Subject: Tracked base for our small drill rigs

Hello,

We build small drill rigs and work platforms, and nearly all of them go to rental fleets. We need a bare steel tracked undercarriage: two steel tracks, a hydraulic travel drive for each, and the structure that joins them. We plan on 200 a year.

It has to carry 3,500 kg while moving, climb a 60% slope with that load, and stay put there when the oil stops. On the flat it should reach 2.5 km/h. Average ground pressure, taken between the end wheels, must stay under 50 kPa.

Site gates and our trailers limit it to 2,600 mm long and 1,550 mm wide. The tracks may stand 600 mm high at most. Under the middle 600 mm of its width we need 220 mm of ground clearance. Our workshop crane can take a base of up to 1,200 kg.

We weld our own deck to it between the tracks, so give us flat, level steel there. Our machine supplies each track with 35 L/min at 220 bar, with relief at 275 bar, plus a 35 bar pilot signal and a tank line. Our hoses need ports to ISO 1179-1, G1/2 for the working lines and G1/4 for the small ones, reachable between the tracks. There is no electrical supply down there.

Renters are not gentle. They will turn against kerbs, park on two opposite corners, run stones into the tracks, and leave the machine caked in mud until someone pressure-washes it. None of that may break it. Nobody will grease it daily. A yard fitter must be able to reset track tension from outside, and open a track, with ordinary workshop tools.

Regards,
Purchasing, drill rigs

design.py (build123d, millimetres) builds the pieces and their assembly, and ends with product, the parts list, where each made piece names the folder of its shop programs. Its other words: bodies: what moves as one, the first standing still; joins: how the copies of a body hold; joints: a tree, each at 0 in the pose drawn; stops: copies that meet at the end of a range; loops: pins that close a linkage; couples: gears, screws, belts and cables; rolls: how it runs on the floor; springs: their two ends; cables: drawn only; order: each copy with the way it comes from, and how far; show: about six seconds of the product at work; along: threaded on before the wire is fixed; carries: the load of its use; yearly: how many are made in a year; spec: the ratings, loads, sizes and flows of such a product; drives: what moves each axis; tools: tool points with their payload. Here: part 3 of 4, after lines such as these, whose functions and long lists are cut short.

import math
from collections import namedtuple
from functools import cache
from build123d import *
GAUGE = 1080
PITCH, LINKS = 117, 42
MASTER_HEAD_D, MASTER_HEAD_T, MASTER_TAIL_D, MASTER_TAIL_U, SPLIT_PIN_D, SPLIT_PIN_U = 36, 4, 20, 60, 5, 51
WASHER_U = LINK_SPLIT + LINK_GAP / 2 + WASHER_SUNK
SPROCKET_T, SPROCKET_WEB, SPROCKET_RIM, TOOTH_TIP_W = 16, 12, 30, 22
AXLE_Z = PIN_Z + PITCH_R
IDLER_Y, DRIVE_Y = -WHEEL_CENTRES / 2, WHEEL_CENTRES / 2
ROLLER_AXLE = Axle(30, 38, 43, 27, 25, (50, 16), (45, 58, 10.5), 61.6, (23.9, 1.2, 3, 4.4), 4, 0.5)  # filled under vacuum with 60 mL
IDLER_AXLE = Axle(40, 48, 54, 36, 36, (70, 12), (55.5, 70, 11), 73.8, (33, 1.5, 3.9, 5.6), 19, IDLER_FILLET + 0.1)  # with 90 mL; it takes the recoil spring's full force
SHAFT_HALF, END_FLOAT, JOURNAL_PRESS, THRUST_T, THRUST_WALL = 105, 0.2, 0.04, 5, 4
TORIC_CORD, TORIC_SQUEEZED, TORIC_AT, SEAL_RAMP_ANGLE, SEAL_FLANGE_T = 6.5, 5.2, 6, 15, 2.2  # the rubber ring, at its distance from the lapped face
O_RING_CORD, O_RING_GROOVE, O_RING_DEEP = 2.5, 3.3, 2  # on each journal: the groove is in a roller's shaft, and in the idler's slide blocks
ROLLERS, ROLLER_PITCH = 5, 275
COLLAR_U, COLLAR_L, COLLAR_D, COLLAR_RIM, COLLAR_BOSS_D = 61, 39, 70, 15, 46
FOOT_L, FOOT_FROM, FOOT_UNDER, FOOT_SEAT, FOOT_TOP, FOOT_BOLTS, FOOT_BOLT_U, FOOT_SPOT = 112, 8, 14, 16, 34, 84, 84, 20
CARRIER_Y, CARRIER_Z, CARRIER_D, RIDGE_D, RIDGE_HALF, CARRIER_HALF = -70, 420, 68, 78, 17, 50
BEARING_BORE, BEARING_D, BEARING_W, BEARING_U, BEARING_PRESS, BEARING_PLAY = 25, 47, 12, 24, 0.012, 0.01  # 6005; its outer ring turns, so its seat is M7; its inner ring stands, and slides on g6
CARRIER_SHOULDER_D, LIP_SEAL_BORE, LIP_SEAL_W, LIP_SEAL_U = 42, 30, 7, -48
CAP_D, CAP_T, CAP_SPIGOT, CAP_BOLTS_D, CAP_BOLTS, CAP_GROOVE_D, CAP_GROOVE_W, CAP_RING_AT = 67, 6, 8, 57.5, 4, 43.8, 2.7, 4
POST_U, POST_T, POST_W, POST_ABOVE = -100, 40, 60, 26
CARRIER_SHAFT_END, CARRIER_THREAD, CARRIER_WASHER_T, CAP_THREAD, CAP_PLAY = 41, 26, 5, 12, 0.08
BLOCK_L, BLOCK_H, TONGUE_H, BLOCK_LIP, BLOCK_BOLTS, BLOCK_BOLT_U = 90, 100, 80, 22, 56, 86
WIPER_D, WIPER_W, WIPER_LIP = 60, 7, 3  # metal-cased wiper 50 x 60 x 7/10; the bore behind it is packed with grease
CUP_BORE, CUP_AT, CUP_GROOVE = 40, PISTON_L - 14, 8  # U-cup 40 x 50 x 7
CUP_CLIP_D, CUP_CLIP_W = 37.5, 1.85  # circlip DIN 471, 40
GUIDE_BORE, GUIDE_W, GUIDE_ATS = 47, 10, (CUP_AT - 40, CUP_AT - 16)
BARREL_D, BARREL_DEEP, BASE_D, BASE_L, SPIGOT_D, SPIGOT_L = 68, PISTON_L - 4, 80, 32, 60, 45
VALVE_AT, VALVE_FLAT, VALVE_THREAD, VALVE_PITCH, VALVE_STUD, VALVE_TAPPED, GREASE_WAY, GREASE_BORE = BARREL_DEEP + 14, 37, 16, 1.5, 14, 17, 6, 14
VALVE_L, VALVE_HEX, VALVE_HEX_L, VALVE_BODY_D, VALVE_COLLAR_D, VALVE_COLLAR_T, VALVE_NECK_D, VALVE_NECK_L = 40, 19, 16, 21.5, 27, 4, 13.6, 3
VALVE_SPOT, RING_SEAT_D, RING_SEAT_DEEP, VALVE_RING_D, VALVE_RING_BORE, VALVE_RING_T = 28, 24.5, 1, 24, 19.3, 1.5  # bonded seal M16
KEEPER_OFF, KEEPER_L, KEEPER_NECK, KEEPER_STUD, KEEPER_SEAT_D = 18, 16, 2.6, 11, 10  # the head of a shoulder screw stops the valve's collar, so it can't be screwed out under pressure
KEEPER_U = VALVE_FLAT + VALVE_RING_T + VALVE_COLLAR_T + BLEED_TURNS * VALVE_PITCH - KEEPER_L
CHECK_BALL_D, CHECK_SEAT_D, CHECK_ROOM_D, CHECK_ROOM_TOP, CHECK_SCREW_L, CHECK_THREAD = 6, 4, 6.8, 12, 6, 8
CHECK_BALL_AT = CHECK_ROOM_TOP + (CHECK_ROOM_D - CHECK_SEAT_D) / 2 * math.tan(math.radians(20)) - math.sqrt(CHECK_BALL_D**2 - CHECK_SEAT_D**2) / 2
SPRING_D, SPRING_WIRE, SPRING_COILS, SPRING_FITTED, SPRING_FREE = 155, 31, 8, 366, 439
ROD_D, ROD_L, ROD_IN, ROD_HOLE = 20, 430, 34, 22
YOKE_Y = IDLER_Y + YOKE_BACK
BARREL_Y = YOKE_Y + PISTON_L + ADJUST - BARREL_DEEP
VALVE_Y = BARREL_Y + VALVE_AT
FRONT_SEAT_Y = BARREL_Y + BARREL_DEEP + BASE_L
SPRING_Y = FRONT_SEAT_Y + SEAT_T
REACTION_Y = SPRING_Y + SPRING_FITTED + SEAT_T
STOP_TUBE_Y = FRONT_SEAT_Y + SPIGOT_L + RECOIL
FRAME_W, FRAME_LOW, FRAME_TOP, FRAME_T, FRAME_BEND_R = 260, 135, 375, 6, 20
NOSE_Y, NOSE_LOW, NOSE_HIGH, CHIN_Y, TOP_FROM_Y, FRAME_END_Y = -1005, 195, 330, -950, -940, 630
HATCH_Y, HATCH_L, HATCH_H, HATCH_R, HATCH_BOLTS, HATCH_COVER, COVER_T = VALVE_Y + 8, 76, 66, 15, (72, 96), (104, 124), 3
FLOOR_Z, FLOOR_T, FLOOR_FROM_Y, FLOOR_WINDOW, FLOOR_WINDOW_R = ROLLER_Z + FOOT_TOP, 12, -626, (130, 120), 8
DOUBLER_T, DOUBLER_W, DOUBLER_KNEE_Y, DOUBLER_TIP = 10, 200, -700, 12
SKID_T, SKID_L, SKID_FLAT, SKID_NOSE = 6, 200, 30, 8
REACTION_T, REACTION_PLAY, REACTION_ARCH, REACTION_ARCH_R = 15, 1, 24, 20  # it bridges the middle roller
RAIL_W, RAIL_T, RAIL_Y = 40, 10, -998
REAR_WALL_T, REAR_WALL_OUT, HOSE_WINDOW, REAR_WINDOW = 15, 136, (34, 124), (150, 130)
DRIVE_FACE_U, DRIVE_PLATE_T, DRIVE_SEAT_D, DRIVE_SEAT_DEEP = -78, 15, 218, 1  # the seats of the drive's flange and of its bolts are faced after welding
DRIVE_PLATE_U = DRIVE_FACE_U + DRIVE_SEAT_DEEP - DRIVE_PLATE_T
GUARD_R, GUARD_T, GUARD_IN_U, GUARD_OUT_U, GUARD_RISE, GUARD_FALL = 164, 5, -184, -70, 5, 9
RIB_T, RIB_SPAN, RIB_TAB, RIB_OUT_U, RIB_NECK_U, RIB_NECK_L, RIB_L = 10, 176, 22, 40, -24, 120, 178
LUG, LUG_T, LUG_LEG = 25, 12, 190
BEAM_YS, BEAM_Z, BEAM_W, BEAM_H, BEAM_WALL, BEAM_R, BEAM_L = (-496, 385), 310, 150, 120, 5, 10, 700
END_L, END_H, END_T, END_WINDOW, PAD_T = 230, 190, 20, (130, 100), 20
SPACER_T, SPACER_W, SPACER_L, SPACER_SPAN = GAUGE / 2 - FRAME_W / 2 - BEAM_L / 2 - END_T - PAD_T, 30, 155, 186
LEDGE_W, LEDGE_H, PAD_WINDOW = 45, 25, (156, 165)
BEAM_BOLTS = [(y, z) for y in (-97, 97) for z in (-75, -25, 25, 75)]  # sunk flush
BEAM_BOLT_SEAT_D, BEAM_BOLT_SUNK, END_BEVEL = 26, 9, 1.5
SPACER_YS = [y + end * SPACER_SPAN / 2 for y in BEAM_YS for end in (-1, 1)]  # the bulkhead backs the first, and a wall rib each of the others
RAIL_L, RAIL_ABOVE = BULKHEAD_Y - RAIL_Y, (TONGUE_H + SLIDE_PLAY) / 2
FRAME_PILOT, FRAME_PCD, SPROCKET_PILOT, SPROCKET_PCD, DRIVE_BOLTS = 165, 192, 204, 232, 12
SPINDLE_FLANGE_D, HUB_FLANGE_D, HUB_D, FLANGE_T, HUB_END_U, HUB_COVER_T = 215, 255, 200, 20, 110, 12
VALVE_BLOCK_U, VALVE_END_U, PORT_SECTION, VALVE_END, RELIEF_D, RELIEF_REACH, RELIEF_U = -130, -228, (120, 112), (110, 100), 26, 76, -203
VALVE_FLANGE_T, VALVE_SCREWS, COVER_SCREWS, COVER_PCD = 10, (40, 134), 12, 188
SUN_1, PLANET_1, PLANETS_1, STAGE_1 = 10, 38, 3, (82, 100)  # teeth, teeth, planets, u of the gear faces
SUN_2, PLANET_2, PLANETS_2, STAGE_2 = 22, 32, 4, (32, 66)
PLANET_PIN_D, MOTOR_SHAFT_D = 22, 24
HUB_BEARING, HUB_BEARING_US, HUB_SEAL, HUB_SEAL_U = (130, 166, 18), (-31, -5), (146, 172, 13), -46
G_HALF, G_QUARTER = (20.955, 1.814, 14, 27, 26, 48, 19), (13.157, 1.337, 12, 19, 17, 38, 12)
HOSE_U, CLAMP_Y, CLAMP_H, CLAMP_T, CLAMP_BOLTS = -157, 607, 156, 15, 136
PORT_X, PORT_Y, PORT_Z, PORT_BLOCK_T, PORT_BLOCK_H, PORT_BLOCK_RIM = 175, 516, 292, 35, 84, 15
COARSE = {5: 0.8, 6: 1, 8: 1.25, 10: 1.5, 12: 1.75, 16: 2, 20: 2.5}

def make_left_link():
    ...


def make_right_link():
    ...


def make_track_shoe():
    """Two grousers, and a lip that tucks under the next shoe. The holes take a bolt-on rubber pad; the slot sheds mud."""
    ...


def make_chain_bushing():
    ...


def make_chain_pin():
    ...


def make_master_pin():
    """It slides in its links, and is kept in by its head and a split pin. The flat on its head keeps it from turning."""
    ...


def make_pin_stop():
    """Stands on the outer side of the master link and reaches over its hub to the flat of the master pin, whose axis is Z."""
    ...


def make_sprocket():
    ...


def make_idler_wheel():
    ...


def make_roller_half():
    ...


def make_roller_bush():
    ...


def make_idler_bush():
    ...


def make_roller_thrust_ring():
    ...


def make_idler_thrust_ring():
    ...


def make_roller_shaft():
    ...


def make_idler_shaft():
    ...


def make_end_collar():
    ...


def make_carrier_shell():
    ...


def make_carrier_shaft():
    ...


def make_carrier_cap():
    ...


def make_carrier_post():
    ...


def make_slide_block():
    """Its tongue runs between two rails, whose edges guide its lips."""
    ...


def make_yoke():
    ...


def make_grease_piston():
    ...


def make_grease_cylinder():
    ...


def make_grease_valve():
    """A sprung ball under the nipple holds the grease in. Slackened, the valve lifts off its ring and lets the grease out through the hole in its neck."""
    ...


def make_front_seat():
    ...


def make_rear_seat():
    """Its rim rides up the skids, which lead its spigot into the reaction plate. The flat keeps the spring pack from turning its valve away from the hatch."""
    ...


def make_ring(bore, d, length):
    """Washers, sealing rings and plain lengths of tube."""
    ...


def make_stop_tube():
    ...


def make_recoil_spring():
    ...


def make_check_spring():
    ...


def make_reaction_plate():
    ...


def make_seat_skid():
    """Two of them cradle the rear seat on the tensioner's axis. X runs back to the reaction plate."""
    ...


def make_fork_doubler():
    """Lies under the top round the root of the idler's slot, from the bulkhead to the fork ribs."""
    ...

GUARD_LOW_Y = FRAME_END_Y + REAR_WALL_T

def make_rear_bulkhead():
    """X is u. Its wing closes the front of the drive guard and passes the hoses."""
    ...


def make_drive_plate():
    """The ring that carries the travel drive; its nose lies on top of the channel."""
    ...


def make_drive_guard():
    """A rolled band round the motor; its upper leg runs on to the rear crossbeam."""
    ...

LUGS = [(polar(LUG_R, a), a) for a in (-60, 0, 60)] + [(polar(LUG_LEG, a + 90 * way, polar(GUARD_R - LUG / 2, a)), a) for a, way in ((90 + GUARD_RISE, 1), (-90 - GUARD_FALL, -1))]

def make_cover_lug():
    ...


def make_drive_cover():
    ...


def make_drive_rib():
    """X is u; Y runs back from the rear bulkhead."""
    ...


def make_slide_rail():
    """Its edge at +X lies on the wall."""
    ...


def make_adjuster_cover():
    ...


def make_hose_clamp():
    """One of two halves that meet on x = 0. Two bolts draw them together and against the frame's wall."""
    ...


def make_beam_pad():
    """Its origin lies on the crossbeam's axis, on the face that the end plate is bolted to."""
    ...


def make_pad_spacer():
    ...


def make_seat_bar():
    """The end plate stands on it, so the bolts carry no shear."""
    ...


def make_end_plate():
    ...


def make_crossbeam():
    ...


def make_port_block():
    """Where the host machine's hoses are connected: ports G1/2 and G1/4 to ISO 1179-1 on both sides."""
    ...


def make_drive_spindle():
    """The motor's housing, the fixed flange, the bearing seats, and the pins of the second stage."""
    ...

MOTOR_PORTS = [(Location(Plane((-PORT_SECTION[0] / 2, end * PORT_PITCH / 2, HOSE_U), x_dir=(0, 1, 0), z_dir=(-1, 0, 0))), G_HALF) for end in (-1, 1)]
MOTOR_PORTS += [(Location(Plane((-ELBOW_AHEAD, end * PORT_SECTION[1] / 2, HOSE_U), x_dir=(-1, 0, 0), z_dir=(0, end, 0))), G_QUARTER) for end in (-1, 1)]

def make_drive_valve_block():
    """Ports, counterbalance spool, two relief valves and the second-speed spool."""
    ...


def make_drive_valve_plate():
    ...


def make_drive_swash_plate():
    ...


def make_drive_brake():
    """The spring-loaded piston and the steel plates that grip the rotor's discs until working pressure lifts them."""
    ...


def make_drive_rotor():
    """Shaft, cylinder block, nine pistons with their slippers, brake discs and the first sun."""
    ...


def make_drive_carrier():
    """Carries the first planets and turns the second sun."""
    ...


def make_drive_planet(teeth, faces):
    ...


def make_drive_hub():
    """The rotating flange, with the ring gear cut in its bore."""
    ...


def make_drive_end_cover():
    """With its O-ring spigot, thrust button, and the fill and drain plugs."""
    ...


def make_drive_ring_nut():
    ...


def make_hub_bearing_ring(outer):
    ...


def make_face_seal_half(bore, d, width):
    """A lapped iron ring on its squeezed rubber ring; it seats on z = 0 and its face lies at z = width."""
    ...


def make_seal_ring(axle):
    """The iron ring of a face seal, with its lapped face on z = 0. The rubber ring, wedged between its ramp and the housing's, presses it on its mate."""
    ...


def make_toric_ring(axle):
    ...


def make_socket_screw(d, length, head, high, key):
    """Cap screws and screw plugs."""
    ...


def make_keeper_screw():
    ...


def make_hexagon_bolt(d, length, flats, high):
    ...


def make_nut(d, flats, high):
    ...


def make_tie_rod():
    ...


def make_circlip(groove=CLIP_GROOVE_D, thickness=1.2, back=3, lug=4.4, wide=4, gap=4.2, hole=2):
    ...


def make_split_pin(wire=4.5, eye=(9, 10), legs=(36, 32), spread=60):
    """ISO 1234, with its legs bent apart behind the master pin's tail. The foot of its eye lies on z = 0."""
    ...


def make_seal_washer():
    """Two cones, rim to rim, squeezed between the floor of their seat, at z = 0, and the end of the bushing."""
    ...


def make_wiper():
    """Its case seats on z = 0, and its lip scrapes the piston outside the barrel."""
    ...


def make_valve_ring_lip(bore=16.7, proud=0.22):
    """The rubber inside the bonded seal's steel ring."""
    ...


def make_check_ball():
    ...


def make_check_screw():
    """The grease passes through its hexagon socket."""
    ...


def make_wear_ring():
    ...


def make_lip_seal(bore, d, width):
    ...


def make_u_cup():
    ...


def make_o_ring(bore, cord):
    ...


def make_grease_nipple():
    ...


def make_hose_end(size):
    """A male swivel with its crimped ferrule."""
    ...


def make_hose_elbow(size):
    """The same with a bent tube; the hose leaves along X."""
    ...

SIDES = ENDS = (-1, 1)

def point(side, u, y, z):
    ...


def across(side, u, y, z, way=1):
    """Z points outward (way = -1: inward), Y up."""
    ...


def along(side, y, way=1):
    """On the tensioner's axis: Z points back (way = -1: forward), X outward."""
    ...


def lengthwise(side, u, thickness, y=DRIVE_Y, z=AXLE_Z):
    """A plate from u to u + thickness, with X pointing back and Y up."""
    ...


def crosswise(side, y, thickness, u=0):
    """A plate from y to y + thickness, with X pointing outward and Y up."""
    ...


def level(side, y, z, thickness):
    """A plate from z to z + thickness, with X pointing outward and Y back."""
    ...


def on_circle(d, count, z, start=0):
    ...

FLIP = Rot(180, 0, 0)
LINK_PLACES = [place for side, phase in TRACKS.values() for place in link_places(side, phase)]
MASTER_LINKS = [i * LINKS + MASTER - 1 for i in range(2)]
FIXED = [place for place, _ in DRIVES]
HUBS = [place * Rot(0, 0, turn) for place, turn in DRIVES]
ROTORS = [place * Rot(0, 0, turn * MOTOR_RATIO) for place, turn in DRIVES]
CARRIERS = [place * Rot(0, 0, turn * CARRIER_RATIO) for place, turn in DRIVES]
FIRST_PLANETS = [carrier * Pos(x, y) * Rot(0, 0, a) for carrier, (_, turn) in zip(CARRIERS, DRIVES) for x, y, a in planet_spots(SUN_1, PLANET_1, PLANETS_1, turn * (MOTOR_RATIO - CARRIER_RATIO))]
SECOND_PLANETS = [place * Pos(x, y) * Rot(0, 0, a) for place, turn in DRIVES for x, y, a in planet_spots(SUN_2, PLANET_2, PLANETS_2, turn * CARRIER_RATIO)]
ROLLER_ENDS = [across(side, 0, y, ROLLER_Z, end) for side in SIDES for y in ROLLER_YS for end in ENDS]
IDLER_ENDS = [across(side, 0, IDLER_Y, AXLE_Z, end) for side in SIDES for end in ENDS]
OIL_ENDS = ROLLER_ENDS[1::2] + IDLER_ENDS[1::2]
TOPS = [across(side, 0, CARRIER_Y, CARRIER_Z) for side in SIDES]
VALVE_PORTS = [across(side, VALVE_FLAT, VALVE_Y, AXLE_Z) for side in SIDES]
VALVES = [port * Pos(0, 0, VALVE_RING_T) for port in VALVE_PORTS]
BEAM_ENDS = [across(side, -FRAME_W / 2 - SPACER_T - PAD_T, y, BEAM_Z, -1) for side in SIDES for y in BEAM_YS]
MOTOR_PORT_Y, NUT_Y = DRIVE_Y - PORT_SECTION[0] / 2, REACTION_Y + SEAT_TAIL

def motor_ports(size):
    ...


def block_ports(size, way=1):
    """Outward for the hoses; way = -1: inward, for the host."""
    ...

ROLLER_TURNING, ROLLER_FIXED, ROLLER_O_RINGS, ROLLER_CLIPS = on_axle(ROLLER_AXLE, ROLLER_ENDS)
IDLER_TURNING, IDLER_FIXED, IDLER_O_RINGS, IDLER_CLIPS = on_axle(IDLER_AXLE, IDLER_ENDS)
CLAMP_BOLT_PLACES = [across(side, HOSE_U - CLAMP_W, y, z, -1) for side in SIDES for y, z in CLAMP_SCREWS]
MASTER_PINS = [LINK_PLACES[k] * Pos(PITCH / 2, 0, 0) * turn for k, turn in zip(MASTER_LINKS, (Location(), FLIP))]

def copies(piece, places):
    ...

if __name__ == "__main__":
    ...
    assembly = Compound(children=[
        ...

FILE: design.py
        *copies(make_fork_doubler(), [Pos(side * GAUGE / 2, 0, FRAME_TOP - FRAME_T - DOUBLER_T) for side in SIDES]),  # Fork doubler
        *copies(make_seat_skid(), [lengthwise(side, u, SKID_T, REACTION_Y) for side in SIDES for u in (-FLOOR_WINDOW[0] / 2 - SKID_T, FLOOR_WINDOW[0] / 2)]),  # Seat skid
        *copies(make_reaction_plate(), [crosswise(side, REACTION_Y, REACTION_T) for side in SIDES]),  # Reaction plate
        *copies(make_rear_bulkhead(), [crosswise(side, FRAME_END_Y, REAR_WALL_T) for side in SIDES]),  # Rear bulkhead
        *copies(make_slide_rail(), [Pos(*point(side, end * (FRAME_W / 2 - FRAME_T - RAIL_W / 2), RAIL_Y + RAIL_L / 2, AXLE_Z + way * (RAIL_ABOVE + RAIL_T / 2))) * Rot(0, 180 * (side != end), 0) for side in SIDES for end in ENDS for way in ENDS]),  # Slide rail
        *copies(make_drive_plate(), [lengthwise(side, DRIVE_PLATE_U, DRIVE_PLATE_T) for side in SIDES]),  # Drive plate
        *copies(make_drive_rib(), [level(side, GUARD_LOW_Y, AXLE_Z + z, RIB_T) for side in SIDES for z in (-RIB_SPAN / 2 - RIB_T, RIB_SPAN / 2)]),  # Drive rib
        *copies(make_drive_guard(), [lengthwise(side, GUARD_IN_U, GUARD_OUT_U - GUARD_IN_U) for side in SIDES]),  # Drive guard
        *copies(make_cover_lug(), [lengthwise(side, GUARD_IN_U, LUG_T) * Pos(*at) * Rot(0, 0, turn) for side in SIDES for at, turn in LUGS]),  # Cover lug
        *copies(make_carrier_post(), [top * Pos(0, 0, POST_U) for top in TOPS]),  # Carrier post
        *copies(make_pad_spacer(), [Pos(*point(side, -(FRAME_W + SPACER_T) / 2, y, BEAM_Z - END_H / 2 - LEDGE_H)) for side in SIDES for y in SPACER_YS]),  # Pad spacer
        *copies(make_beam_pad(), [end * Rot(0, 180, 0) for end in BEAM_ENDS]),  # Beam pad
        *copies(make_seat_bar(), [Pos(side * (BEAM_L / 2 + END_T - LEDGE_W / 2), y, BEAM_Z - (END_H + LEDGE_H) / 2) for side in SIDES for y in BEAM_YS]),  # Seat bar
        *copies(make_crossbeam(), [Pos(0, y, BEAM_Z) for y in BEAM_YS]),  # Crossbeam
        *copies(make_end_plate(), BEAM_ENDS),  # End plate
        *copies(make_socket_screw(16, 30, 24, 9, 12), [end * Pos(y, z, END_T - BEAM_BOLT_SUNK) for end in BEAM_ENDS for y, z in BEAM_BOLTS]),  # Beam bolt

        *copies(make_drive_cover(), [lengthwise(side, GUARD_IN_U - COVER_T, COVER_T) for side in SIDES]),  # Drive cover
        *copies(make_hexagon_bolt(8, 16, 13, 5.3), [across(side, GUARD_IN_U - COVER_T, DRIVE_Y + y, AXLE_Z + z, -1) for side in SIDES for (y, z), _ in LUGS]),  # Drive cover bolt
        *copies(make_adjuster_cover(), [across(side, FRAME_W / 2, HATCH_Y, AXLE_Z) for side in SIDES]),  # Adjuster cover
        *copies(make_hexagon_bolt(6, 10, 10, 4), [across(side, FRAME_W / 2 + COVER_T, HATCH_Y, AXLE_Z) * spot for side in SIDES for spot in GridLocations(*HATCH_BOLTS, 2, 2)]),  # Adjuster cover bolt

        *copies(make_roller_half(), ROLLER_ENDS),  # Roller half
        *copies(make_end_collar(), [end * Pos(0, 0, COLLAR_U) for end in ROLLER_ENDS]),  # End collar
        *copies(make_socket_screw(12, 30, 18, 12, 10), [end * Pos(x * FOOT_BOLTS / 2, FOOT_SEAT, FOOT_BOLT_U) * Rot(90, 0, 0) for end in ROLLER_ENDS for x in ENDS]),  # Roller bolt
        *copies(make_roller_shaft(), ROLLER_ENDS[1::2]),  # Roller shaft
        *copies(make_roller_bush(), ROLLER_ENDS),  # Roller bush
        *copies(make_roller_thrust_ring(), ROLLER_ENDS),  # Roller thrust ring
        *copies(make_seal_ring(ROLLER_AXLE), ROLLER_TURNING),  # Roller seal turning half
        *copies(make_seal_ring(ROLLER_AXLE), ROLLER_FIXED),  # Roller seal fixed half
        *copies(make_toric_ring(ROLLER_AXLE), [half * Pos(0, 0, TORIC_AT) for half in ROLLER_TURNING]),  # Roller seal turning toric
        *copies(make_toric_ring(ROLLER_AXLE), [half * Pos(0, 0, TORIC_AT) for half in ROLLER_FIXED]),  # Roller seal fixed toric
        *copies(make_o_ring(ROLLER_AXLE.journal - 2 * O_RING_DEEP, O_RING_CORD), ROLLER_O_RINGS),  # Roller O-ring
        *copies(make_circlip(*ROLLER_AXLE.clip), ROLLER_CLIPS),  # Roller circlip
        *copies(make_ring(10, 14, 1), [end * Pos(0, 0, SHAFT_HALF) for end in OIL_ENDS]),  # Oil plug ring
        *copies(make_socket_screw(10, 8, 14, 3, 5), [end * Pos(0, 0, SHAFT_HALF + 1) for end in OIL_ENDS]),  # Oil plug

        *copies(make_carrier_shell(), TOPS),  # Carrier shell
        *copies(make_carrier_shaft(), TOPS),  # Carrier shaft
        *copies(make_ring(BEARING_BORE, 32, BEARING_W), [top * Pos(0, 0, u) for top in TOPS for u in (-BEARING_U - BEARING_W, BEARING_U)]),  # Carrier bearing inner ring
        *copies(make_ring(32.6, BEARING_D, BEARING_W), [top * Pos(0, 0, u) for top in TOPS for u in (-BEARING_U - BEARING_W, BEARING_U)]),  # Carrier bearing outer ring
        *copies(make_lip_seal(LIP_SEAL_BORE, BEARING_D, LIP_SEAL_W), [top * Pos(0, 0, LIP_SEAL_U) for top in TOPS]),  # Carrier seal
        *copies(make_circlip(), [top * Pos(0, 0, BEARING_U + BEARING_W) for top in TOPS]),  # Carrier circlip
        *copies(make_carrier_cap(), [top * Pos(0, 0, CARRIER_HALF) for top in TOPS]),  # Carrier cap
        *copies(make_o_ring(43.5, 2), [top * Pos(0, 0, CARRIER_HALF - CAP_RING_AT) for top in TOPS]),  # Carrier O-ring
        *copies(make_socket_screw(5, 16, 8.5, 5, 4), [top * spot for top in TOPS for spot in on_circle(CAP_BOLTS_D, CAP_BOLTS, CARRIER_HALF + CAP_T)]),  # Carrier cap screw
        *copies(make_ring(13, 35, CARRIER_WASHER_T), [top * Pos(0, 0, POST_U) * FLIP for top in TOPS]),  # Carrier washer
        *copies(make_hexagon_bolt(12, 25, 18, 7.5), [top * Pos(0, 0, POST_U - CARRIER_WASHER_T) * FLIP for top in TOPS]),  # Carrier bolt

        *copies(make_idler_wheel(), IDLER_ENDS[1::2]),  # Idler wheel
        *copies(make_idler_shaft(), IDLER_ENDS[1::2]),  # Idler shaft
        *copies(make_idler_bush(), IDLER_ENDS),  # Idler bush
        *copies(make_idler_thrust_ring(), IDLER_ENDS),  # Idler thrust ring
        *copies(make_seal_ring(IDLER_AXLE), IDLER_TURNING),  # Idler seal turning half
        *copies(make_seal_ring(IDLER_AXLE), IDLER_FIXED),  # Idler seal fixed half
        *copies(make_toric_ring(IDLER_AXLE), [half * Pos(0, 0, TORIC_AT) for half in IDLER_TURNING]),  # Idler seal turning toric
        *copies(make_toric_ring(IDLER_AXLE), [half * Pos(0, 0, TORIC_AT) for half in IDLER_FIXED]),  # Idler seal fixed toric
        *copies(make_o_ring(IDLER_AXLE.journal + 2 * (O_RING_DEEP - O_RING_CORD), O_RING_CORD), IDLER_O_RINGS),  # Idler O-ring
        *copies(make_circlip(*IDLER_AXLE.clip, wide=5, gap=5, hole=2.5), IDLER_CLIPS),  # Idler circlip
        *copies(make_slide_block(), [end * Pos(0, 0, COLLAR_U) for end in IDLER_ENDS]),  # Slide block
        *copies(make_yoke(), [Pos(*point(side, 0, IDLER_Y, AXLE_Z)) for side in SIDES]),  # Yoke
        *copies(make_socket_screw(12, 110, 18, 12, 10), [along(side, IDLER_Y - BLOCK_L / 2, -1) * spot for side in SIDES for spot in GridLocations(2 * BLOCK_BOLT_U, BLOCK_BOLTS, 2, 2)]),  # Yoke bolt
        *copies(make_grease_piston(), [along(side, YOKE_Y) for side in SIDES]),  # Grease piston
        *copies(make_u_cup(), [along(side, YOKE_Y + CUP_AT) for side in SIDES]),  # Piston seal
        *copies(make_circlip(CUP_CLIP_D, 1.75, 4.4, 6, 5, 5.6, 2.5), [along(side, YOKE_Y + CUP_AT + CUP_GROOVE) for side in SIDES]),  # Piston circlip
        *copies(make_wear_ring(), [along(side, YOKE_Y + at + 0.15) for side in SIDES for at in GUIDE_ATS]),  # Wear ring
        *copies(make_grease_cylinder(), [along(side, BARREL_Y) for side in SIDES]),  # Grease cylinder
        *copies(make_wiper(), [along(side, BARREL_Y + WIPER_W, -1) for side in SIDES]),  # Piston wiper
        *copies(make_ring(VALVE_RING_BORE, VALVE_RING_D, VALVE_RING_T), VALVE_PORTS),  # Valve ring
        *copies(make_valve_ring_lip(), VALVE_PORTS),  # Valve ring lip
        *copies(make_grease_valve(), VALVES),  # Grease valve
        *copies(make_check_ball(), [valve * Pos(0, 0, CHECK_BALL_AT) for valve in VALVES]),  # Check ball
        *copies(make_check_spring(), [valve * Pos(0, 0, CHECK_SCREW_L - VALVE_STUD) for valve in VALVES]),  # Check spring
        *copies(make_check_screw(), [valve * Pos(0, 0, CHECK_SCREW_L - VALVE_STUD) for valve in VALVES]),  # Check screw
        *copies(make_grease_nipple(), [valve * Pos(0, 0, VALVE_L) for valve in VALVES]),  # Grease nipple
        *copies(make_keeper_screw(), [along(side, VALVE_Y) * Pos(KEEPER_U, KEEPER_OFF) * Rot(0, 90, 0) for side in SIDES]),  # Valve keeper screw
        *copies(make_front_seat(), [along(side, SPRING_Y) for side in SIDES]),  # Front seat
        *copies(make_recoil_spring(), [along(side, SPRING_Y) for side in SIDES]),  # Recoil spring
        *copies(make_rear_seat(), [along(side, SPRING_Y + SPRING_FITTED, -1) for side in SIDES]),  # Rear seat
        *copies(make_stop_tube(), [along(side, STOP_TUBE_Y) for side in SIDES]),  # Stop tube
        *copies(make_tie_rod(), [along(side, FRONT_SEAT_Y + SPIGOT_L - ROD_IN + ROD_L) for side in SIDES]),  # Tie rod
        *copies(make_nut(ROD_D, 30, 18), [along(side, NUT_Y) for side in SIDES]),  # Preload nut
        *copies(make_nut(ROD_D, 30, 10), [along(side, NUT_Y + 18) for side in SIDES]),  # Lock nut

        *copies(make_drive_spindle(), FIXED),  # Drive spindle
        *copies(make_drive_valve_block(), FIXED),  # Drive valve block
        *copies(make_socket_screw(10, 25, 16, 10, 8), [place * Pos(0, 0, VALVE_BLOCK_U - VALVE_FLANGE_T) * spot * FLIP for place in FIXED for spot in GridLocations(*VALVE_SCREWS, 2, 2)]),  # Valve block screw
        *copies(make_drive_valve_plate(), FIXED),  # Motor valve plate
        *copies(make_drive_swash_plate(), FIXED),  # Motor swash plate
        *copies(make_drive_brake(), FIXED),  # Motor brake
        *copies(make_ring(MOTOR_SHAFT_D + 0.05, 52, 15), [place * Pos(0, 0, -18) for place in FIXED]),  # Motor bearing
        *copies(make_lip_seal(MOTOR_SHAFT_D, 40, 7), [place * Pos(0, 0, 4) * FLIP for place in FIXED]),  # Motor shaft seal
        *copies(make_drive_rotor(), ROTORS),  # Motor rotor
        *copies(make_drive_planet(PLANET_1, STAGE_1), FIRST_PLANETS),  # First planet
        *copies(make_drive_carrier(), CARRIERS),  # Planet carrier
        *copies(make_drive_planet(PLANET_2, STAGE_2), SECOND_PLANETS),  # Second planet
        *copies(make_hub_bearing_ring(False), [place * Pos(0, 0, u) for place in FIXED for u in HUB_BEARING_US]),  # Hub bearing inner ring
        *copies(make_hub_bearing_ring(True), [place * Pos(0, 0, u) for place in FIXED for u in HUB_BEARING_US]),  # Hub bearing outer ring
        *copies(make_drive_ring_nut(), [place * Pos(0, 0, HUB_BEARING_US[1] + HUB_BEARING[2]) for place in FIXED]),  # Hub ring nut
        *copies(make_face_seal_half(*HUB_SEAL), [place * Pos(0, 0, HUB_SEAL_U - HUB_SEAL[2]) for place in FIXED]),  # Hub seal fixed half
        *copies(make_face_seal_half(*HUB_SEAL), [place * Pos(0, 0, HUB_SEAL_U + HUB_SEAL[2]) * FLIP for place in FIXED]),  # Hub seal turning half
        *copies(make_drive_hub(), HUBS),  # Drive hub
        *copies(make_drive_end_cover(), HUBS),  # Hub cover
        *copies(make_socket_screw(6, 16, 10, 6, 5), [hub * spot for hub in HUBS for spot in on_circle(COVER_PCD, COVER_SCREWS, HUB_END_U + HUB_COVER_T - 6)]),  # Hub cover screw
        *copies(make_socket_screw(12, 35, 18, 12, 10), [place * spot * FLIP for place in FIXED for spot in on_circle(FRAME_PCD, DRIVE_BOLTS, DRIVE_PLATE_U + DRIVE_SEAT_DEEP, 180 / DRIVE_BOLTS)]),  # Drive bolt
        *copies(make_sprocket(), HUBS),  # Sprocket
        *copies(make_hexagon_bolt(12, 35, 18, 7.5), [hub * spot for hub in HUBS for spot in on_circle(SPROCKET_PCD, DRIVE_BOLTS, SPROCKET_T / 2)]),  # Sprocket bolt

        *copies(make_port_block(), [lengthwise(side, PORT_X - GAUGE / 2, PORT_BLOCK_T, PORT_Y, PORT_Z) for side in SIDES]),  # Port block
        *copies(make_hose_end(G_HALF), motor_ports(G_HALF) + block_ports(G_HALF)),  # Working hose end
        *copies(make_hose_end(G_QUARTER), block_ports(G_QUARTER)),  # Pilot hose end
        *copies(make_hose_elbow(G_QUARTER), motor_ports(G_QUARTER)),  # Pilot hose elbow
        *copies(make_socket_screw(G_HALF[0], G_HALF[2], 26, 4, 10), block_ports(G_HALF, -1)),  # Working port plug
        *copies(make_socket_screw(G_QUARTER[0], G_QUARTER[2], 18, 3, 6), block_ports(G_QUARTER, -1)),  # Pilot port plug
        *copies(make_hose_clamp(), [crosswise(side, CLAMP_Y, CLAMP_T, HOSE_U) * Rot(0, 0, turn) for side in SIDES for turn in (0, 180)]),  # Hose clamp
        *copies(make_ring(6.4, 12, 1.6), CLAMP_BOLT_PLACES),  # Clamp washer
        *copies(make_socket_screw(6, 65, 10, 6, 5), [place * Pos(0, 0, 1.6) for place in CLAMP_BOLT_PLACES]),  # Clamp bolt

        *copies(make_track_shoe(), LINK_PLACES),  # Track shoe
        *copies(make_left_link(), LINK_PLACES),  # Left chain link
        *copies(make_right_link(), LINK_PLACES),  # Right chain link
        *copies(make_chain_bushing(), [place * Pos(-PITCH / 2, 0, 0) for place in LINK_PLACES]),  # Chain bushing
        *copies(make_chain_pin(), [place * Pos(PITCH / 2, 0, 0) for k, place in enumerate(LINK_PLACES) if k not in MASTER_LINKS]),  # Chain pin
        *copies(make_master_pin(), MASTER_PINS),  # Master pin
        *copies(make_pin_stop(), MASTER_PINS),  # Pin stop
        *copies(make_split_pin(), [pin * Location(Plane((MASTER_TAIL_D / 2, 0, -SPLIT_PIN_U), x_dir=(0, 1, 0), z_dir=(1, 0, 0))) for pin in MASTER_PINS]),  # Split pin
        *copies(make_seal_washer(), [place * turn * Pos(PITCH / 2, 0, -WASHER_U) for place in LINK_PLACES for turn in (Location(), FLIP)]),  # Chain seal washer
    ])

# ---------------------------------------------------------------- The product

PAINT, PLATE, BORON = "#434046 paint", "structural steel S355", "bolt steel 23MnB4"
TRAVEL_DRIVE = "hydraulic travel drive: two-speed piston motor 28 / 17.5 cm3, 220 bar, 35 L/min, with spring brake, counterbalance valve and 46:1 planetary gearbox"


def made(name, material, finish=PAINT, **more):
    return {name: {"folder": name.lower().replace(" ", "_"), "material": material, "finish": finish, **more}}


def bought(name, what, finish="blackened steel", **more):
    return {name: {"bought": what, "finish": finish, **more}}


def drive_part(name, grams, material="alloy steel 42CrMo4", finish="steel", **more):
    return bought(name, TRAVEL_DRIVE, finish, material=material, grams=grams, **more)


def thread(male, d, pitch, start, end):
    return {"male": male, "d": d, "pitch": pitch, "from": list(start), "to": list(end)}


def stud(d, pitch, length):
    return [thread(True, d, pitch, (0, 0, 0), (0, 0, -length))]


def tapped(d, spots, u, deep):
    return [thread(False, d, COARSE[d], (spot.position.X, spot.position.Y, u), (spot.position.X, spot.position.Y, u + deep)) for spot in spots]


CYLINDER_END, NUT_U = BARREL_DEEP + BASE_L + SPIGOT_L, HUB_BEARING_US[1] + HUB_BEARING[2]
CYLINDER_THREADS = [thread(False, VALVE_THREAD, VALVE_PITCH, (VALVE_FLAT, 0, VALVE_AT), (VALVE_FLAT - VALVE_TAPPED, 0, VALVE_AT)), thread(False, ROD_D, COARSE[ROD_D], (0, 0, CYLINDER_END), (0, 0, CYLINDER_END - ROD_IN - 2))]
SPINDLE_THREADS = [*tapped(12, on_circle(FRAME_PCD, DRIVE_BOLTS, 0, 180 / DRIVE_BOLTS), DRIVE_FACE_U, FLANGE_T), *tapped(10, GridLocations(*VALVE_SCREWS, 2, 2), VALVE_BLOCK_U, 20),
                   thread(True, HUB_BEARING[0], 2, (0, 0, NUT_U - 1), (0, 0, STAGE_2[0] - 2))]
HUB_THREADS = [*tapped(12, on_circle(SPROCKET_PCD, DRIVE_BOLTS, 0), -SPROCKET_T / 2, -FLANGE_T), *tapped(6, on_circle(COVER_PCD, COVER_SCREWS, 0), HUB_END_U, -13)]
PORT_THREADS = [thread(False, d, pitch, port.position, (port * Pos(0, 0, -deep - 3)).position) for port, (d, pitch, deep, *_) in MOTOR_PORTS]
FACE_SEALS = [("Roller", "metal face seal 45 x 58 x 21", 34, 7), ("Idler", "metal face seal 55.5 x 70 x 22", 54, 8.5)]  # grams of an iron and of a rubber ring
BONDED_SEAL = "bonded seal M16, 16.7 x 24 x 1.5, nitrile, 400 bar"
CIRCLIP = dict(what="shaft circlip DIN 471 25 x 1.2, groove 23.9 x 1.3", material="spring steel", grams=1.8, flexible=True)

# Every bolt, and the tie rod in its cylinder, is set with thread locker.
pieces = {}
for entry in [
    *[made(name, PLATE) for name in (
        "Left outer wall", "Left inner wall", "Right inner wall", "Right outer wall", "Roller plate", "Bulkhead", "Wall rib", "Fork rib", "Fork doubler", "Reaction plate", "Seat skid", "Rear bulkhead",
        "Slide rail", "Drive plate", "Drive rib", "Drive guard", "Cover lug", "Carrier post",
        "Pad spacer", "Beam pad", "Seat bar", "Crossbeam", "End plate", "Port block", "Slide block", "Front seat", "Rear seat", "Stop tube", "Pin stop")],
    *[made(name, "mild steel S235") for name in ("Drive cover", "Adjuster cover", "Carrier cap")],
    *[made(name, BORON) for name in ("Track shoe", "Left chain link", "Right chain link", "Roller half")],
    *[made(name, "alloy steel 42CrMo4", "steel") for name in ("Chain pin", "Master pin", "Roller shaft", "Idler shaft", "Carrier shaft", "Roller thrust ring", "Idler thrust ring")],
    *[made(name, "alloy steel 42CrMo4") for name in ("Sprocket", "Idler wheel")],
    made("Chain bushing", "case-hardening steel 16MnCr5", "blackened steel"),
    made("Yoke", "cast steel"),
    made("End collar", "ductile iron"),
    *[made(name, "phosphor bronze", "bronze") for name in ("Roller bush", "Idler bush")],
    made("Carrier shell", "steel C45"),
    made("Grease cylinder", "steel C45", threads=CYLINDER_THREADS),
    made("Grease piston", "steel C45", "chrome"),
    made("Grease valve", "alloy steel 42CrMo4", "zinc steel", threads=[thread(True, VALVE_THREAD, VALVE_PITCH, (0, 0, -VALVE_NECK_L), (0, 0, -VALVE_STUD))]),
    made("Recoil spring", "spring steel"),
    made("Check spring", "spring steel", "steel"),
    made("Hose clamp", "acetal (POM)", "black plastic"),
    drive_part("Drive spindle", 14300, "ductile iron", PAINT, threads=SPINDLE_THREADS),
    drive_part("Drive valve block", 8700, "ductile iron", PAINT, threads=PORT_THREADS),
    drive_part("Drive hub", 12600, "ductile iron", PAINT, threads=HUB_THREADS),
    drive_part("Hub cover", 2560, "ductile iron", PAINT),
    drive_part("Valve block screw", 27, finish="blackened steel", threads=stud(10, COARSE[10], 25)),
    drive_part("Hub cover screw", 6, finish="blackened steel", threads=stud(6, COARSE[6], 16)),
    drive_part("Hub ring nut", 350, threads=[thread(False, HUB_BEARING[0], 2, (0, 0, 0), (0, 0, 12))]),
    drive_part("Motor valve plate", 160, "phosphor bronze", "bronze"),
    drive_part("Motor shaft seal", 10, "rubber FKM", "black rubber"),
    *[drive_part(name, grams) for name, grams in (
        ("Motor swash plate", 1290), ("Motor brake", 1230), ("Motor bearing", 140), ("Motor rotor", 3050), ("First planet", 550), ("Planet carrier", 2060), ("Second planet", 700),
        ("Hub bearing inner ring", 300), ("Hub bearing outer ring", 560), ("Hub seal fixed half", 380), ("Hub seal turning half", 380))],
    *[bought(f"{kind} seal {half} half", seal, "steel", material="cast iron", grams=grams) for kind, seal, grams, _ in FACE_SEALS for half in ("turning", "fixed")],
    *[bought(f"{kind} seal {half} toric", seal, "black rubber", material="rubber NBR", grams=grams) for kind, seal, _, grams in FACE_SEALS for half in ("turning", "fixed")],
    bought("Roller O-ring", "ORING 21x2.5", "black rubber"),
    bought("Idler O-ring", "ORING 35x2.5", "black rubber"),
    *[bought(name, "BEARING 6005", "steel") for name in ("Carrier bearing inner ring", "Carrier bearing outer ring")],
    bought("Roller circlip", **CIRCLIP),
    bought("Idler circlip", "shaft circlip DIN 471 35 x 1.5, groove 33 x 1.6", material="spring steel", grams=4.1, flexible=True),
    bought("Carrier circlip", **CIRCLIP),
    bought("Piston circlip", "shaft circlip DIN 471 40 x 1.75, groove 37.5 x 1.85", material="spring steel", grams=6, flexible=True),
    bought("Beam bolt", "low-head socket screw DIN 7984 M16x30, 10.9", material="alloy steel 42CrMo4", grams=71, threads=stud(16, COARSE[16], 30)),
    bought("Drive cover bolt", "ISO4017 M8x16"),
    bought("Adjuster cover bolt", "ISO4017 M6x10"),
    bought("Roller bolt", "ISO4762 M12x30 10.9"),
    bought("Yoke bolt", "ISO4762 M12x110 10.9"),
    bought("Drive bolt", "ISO4762 M12x35 12.9"),  # 130 N m
    bought("Sprocket bolt", "ISO4017 M12x35 10.9"),  # 115 N m
    bought("Carrier bolt", "ISO4017 M12x25"),
    bought("Carrier cap screw", "ISO4762 M5x16"),
    bought("Clamp bolt", "ISO4762 M6x65"),
    bought("Clamp washer", "ISO7089 M6"),
    bought("Tie rod", f"ROD M{ROD_D}x{ROD_L} 8.8"),
    bought("Preload nut", "ISO4032 M20"),
    bought("Lock nut", "ISO4035 M20"),
    bought("Carrier washer", "heavy washer DIN 6340 M12, 13 x 35 x 5, tempered steel", material="steel C45", grams=32),
    bought("Carrier O-ring", "ORING 43.5x2", "black rubber"),
    bought("Carrier seal", "rotary shaft seal 30 x 47 x 7, type AS, nbr", "black rubber", material="rubber NBR", grams=16),
    bought("Piston seal", "hydraulic rod seal 40 x 50 x 7, polyurethane u-cup, 400 bar", "blue", material="polyurethane 93 shore a", grams=4.8),  # with two equal lips, so it seals on a piston too
    bought("Wear ring", "split piston guide ring 47 x 50 x 9.7", "black plastic", material="acetal (POM)", grams=3, flexible=True),
    bought("Piston wiper", "rod wiper 50 x 60 x 7/10, nitrile lip in a steel case", "black rubber", material="rubber NBR", grams=18),
    bought("Chain seal washer", "pair of conical track seal washers 22.3 x 29.5 x 0.8, 3 high when free, hardened spring steel", "steel", material="spring steel", grams=3.7),
    bought("Split pin", "opened split pin ISO1234 5 x 32, in 20 mm pin, zinc-plated steel", "zinc steel", material="mild steel S235", grams=5.7, set=True),
    bought("Check ball", f"BALL {CHECK_BALL_D}", "steel"),
    bought("Check screw", "hollow lock screw M8 x 6, hexagon socket 4 right through", material="alloy steel 42CrMo4", grams=1.4, threads=stud(8, COARSE[8], CHECK_SCREW_L)),
    bought("Valve keeper screw", "shoulder screw 8 x 16, M6, ISO 7379, 12.9", material="alloy steel 42CrMo4", grams=13.5, threads=[thread(True, 6, COARSE[6], (0, 0, -KEEPER_NECK), (0, 0, -KEEPER_STUD))]),
    bought("Oil plug ring", "flat sealing ring DIN 7603 10 x 14 x 1, copper, for M10", "copper", material="copper", grams=0.7),
    bought("Valve ring", BONDED_SEAL, "zinc steel", material="zinc steel", grams=1.86),
    bought("Valve ring lip", BONDED_SEAL, "black rubber", material="rubber NBR", grams=0.14),
    bought("Oil plug", "screw plug DIN908 M10x1, steel, hexagon socket 5", "zinc steel", material="mild steel S235", grams=7.3, threads=stud(10, 1, 8)),
    bought("Working port plug", "screw plug DIN908 G1/2, steel, hexagon socket 10", "zinc steel", material="mild steel S235", grams=46, threads=stud(*G_HALF[:3])),
    bought("Pilot port plug", "screw plug DIN908 G1/4, steel, hexagon socket 6", "zinc steel", material="mild steel S235", grams=16, threads=stud(*G_QUARTER[:3])),
    bought("Working hose end", "crimped hose end DN12, male swivel G1/2 with its seal, 275 bar", "zinc steel", material="mild steel S235", grams=150, threads=stud(*G_HALF[:3])),
    bought("Pilot hose end", "crimped hose end DN6, male swivel G1/4 with its seal, 400 bar", "zinc steel", material="mild steel S235", grams=55, threads=stud(*G_QUARTER[:3])),
    bought("Pilot hose elbow", "crimped hose end DN6, 90 degrees, male swivel G1/4 with its seal, 400 bar", "zinc steel", material="mild steel S235", grams=70, threads=stud(*G_QUARTER[:3])),
    bought("Grease nipple", "grease nipple M10x1, DIN 71412 A, straight", "zinc steel", material="zinc steel", grams=6.1, threads=stud(10, 1, 5.5)),
]:
    pieces.update(entry)

bodies, joins, joints, stops, loops, couples, springs, cables, drives = {"frame": []}, [], [], [], [], [], [], [], []
frames, running_gear, tracks = [], [], []
X, Y, Z = [1, 0, 0], [0, 1, 0], [0, 0, 1]


def names(piece, group, count=1):
    """The copies of a piece that belong to one track, axle or link, where each has count of them."""
    return [f"{piece}-{group * count + k + 1}" for k in range(count)]


def name(piece, group):
    return f"{piece}-{group + 1}"


def back(way):
    return [-v for v in way]


def put(what, way=None, travel=60):
    return {"put": [what] if isinstance(what, str) else what, **({"from": way, "travel": travel} if way else {})}


def join(kind, *pairs):
    """Each pair is two copies, or a list of copies and one."""
    joins.extend([one, other, kind] for some, other in pairs for one in ([some] if isinstance(some, str) else some))


def hinge(joint, on, moves, at, axis=X, **more):
    joints.append({"name": joint, "type": "hinge", "on": on, "moves": moves, "at": at, "axis": axis, **more})


def axle_steps(kind, axle, hubs, holders, out):
    """Builds one roller or idler about its shaft; hubs and holders are the copies at its inner and outer end. Gives what turns, what stands, and the steps."""
    shaft, ways = name(f"{kind} shaft", axle), (back(out), out)
    bushes, thrust, rings, clips = (names(f"{kind} {piece}", axle, 2) for piece in ("bush", "thrust ring", "O-ring", "circlip"))
    turning, hub_torics, fixed, holder_torics = (names(f"{kind} seal {half} {piece}", axle, 2) for half in ("turning", "fixed") for piece in ("half", "toric"))
    steps = [*[put(bush, way, 50) for bush, way in zip(bushes, ways)], put(shaft, out, 200)]
    for k, way in enumerate(ways):
        join("press", (bushes[k], hubs[k]), ([thrust[k], holders[k]], shaft), ([turning[k], hubs[k]], hub_torics[k]), ([fixed[k], holders[k]], holder_torics[k]))
        join("snap", (clips[k], shaft))
        ring, seal = put(rings[k], way, 40), put([turning[k], hub_torics[k], fixed[k], holder_torics[k]], way, 70)
        if kind == "Idler":  # the O-ring goes into its slide block first
            block = f"slide block {2 * axle + k + 1} with ring"
            closing = [seal, {"group": block, "steps": [put(holders[k]), ring]}, put(f"@{block}", way, 50)]
        else:
            closing = [ring, seal, put(holders[k], way, 50)]
        steps += [put(thrust[k], way, 60), *closing, put(clips[k], way, 15)]
    plug = [name(piece, axle + 2 * ROLLERS * (kind == "Idler")) for piece in ("Oil plug ring", "Oil plug")]
    return [*dict.fromkeys(hubs), *bushes, *turning, *hub_torics], [shaft, *holders, *thrust, *fixed, *holder_torics, *rings, *clips, *plug], steps + [put(part, out, 20) for part in plug]
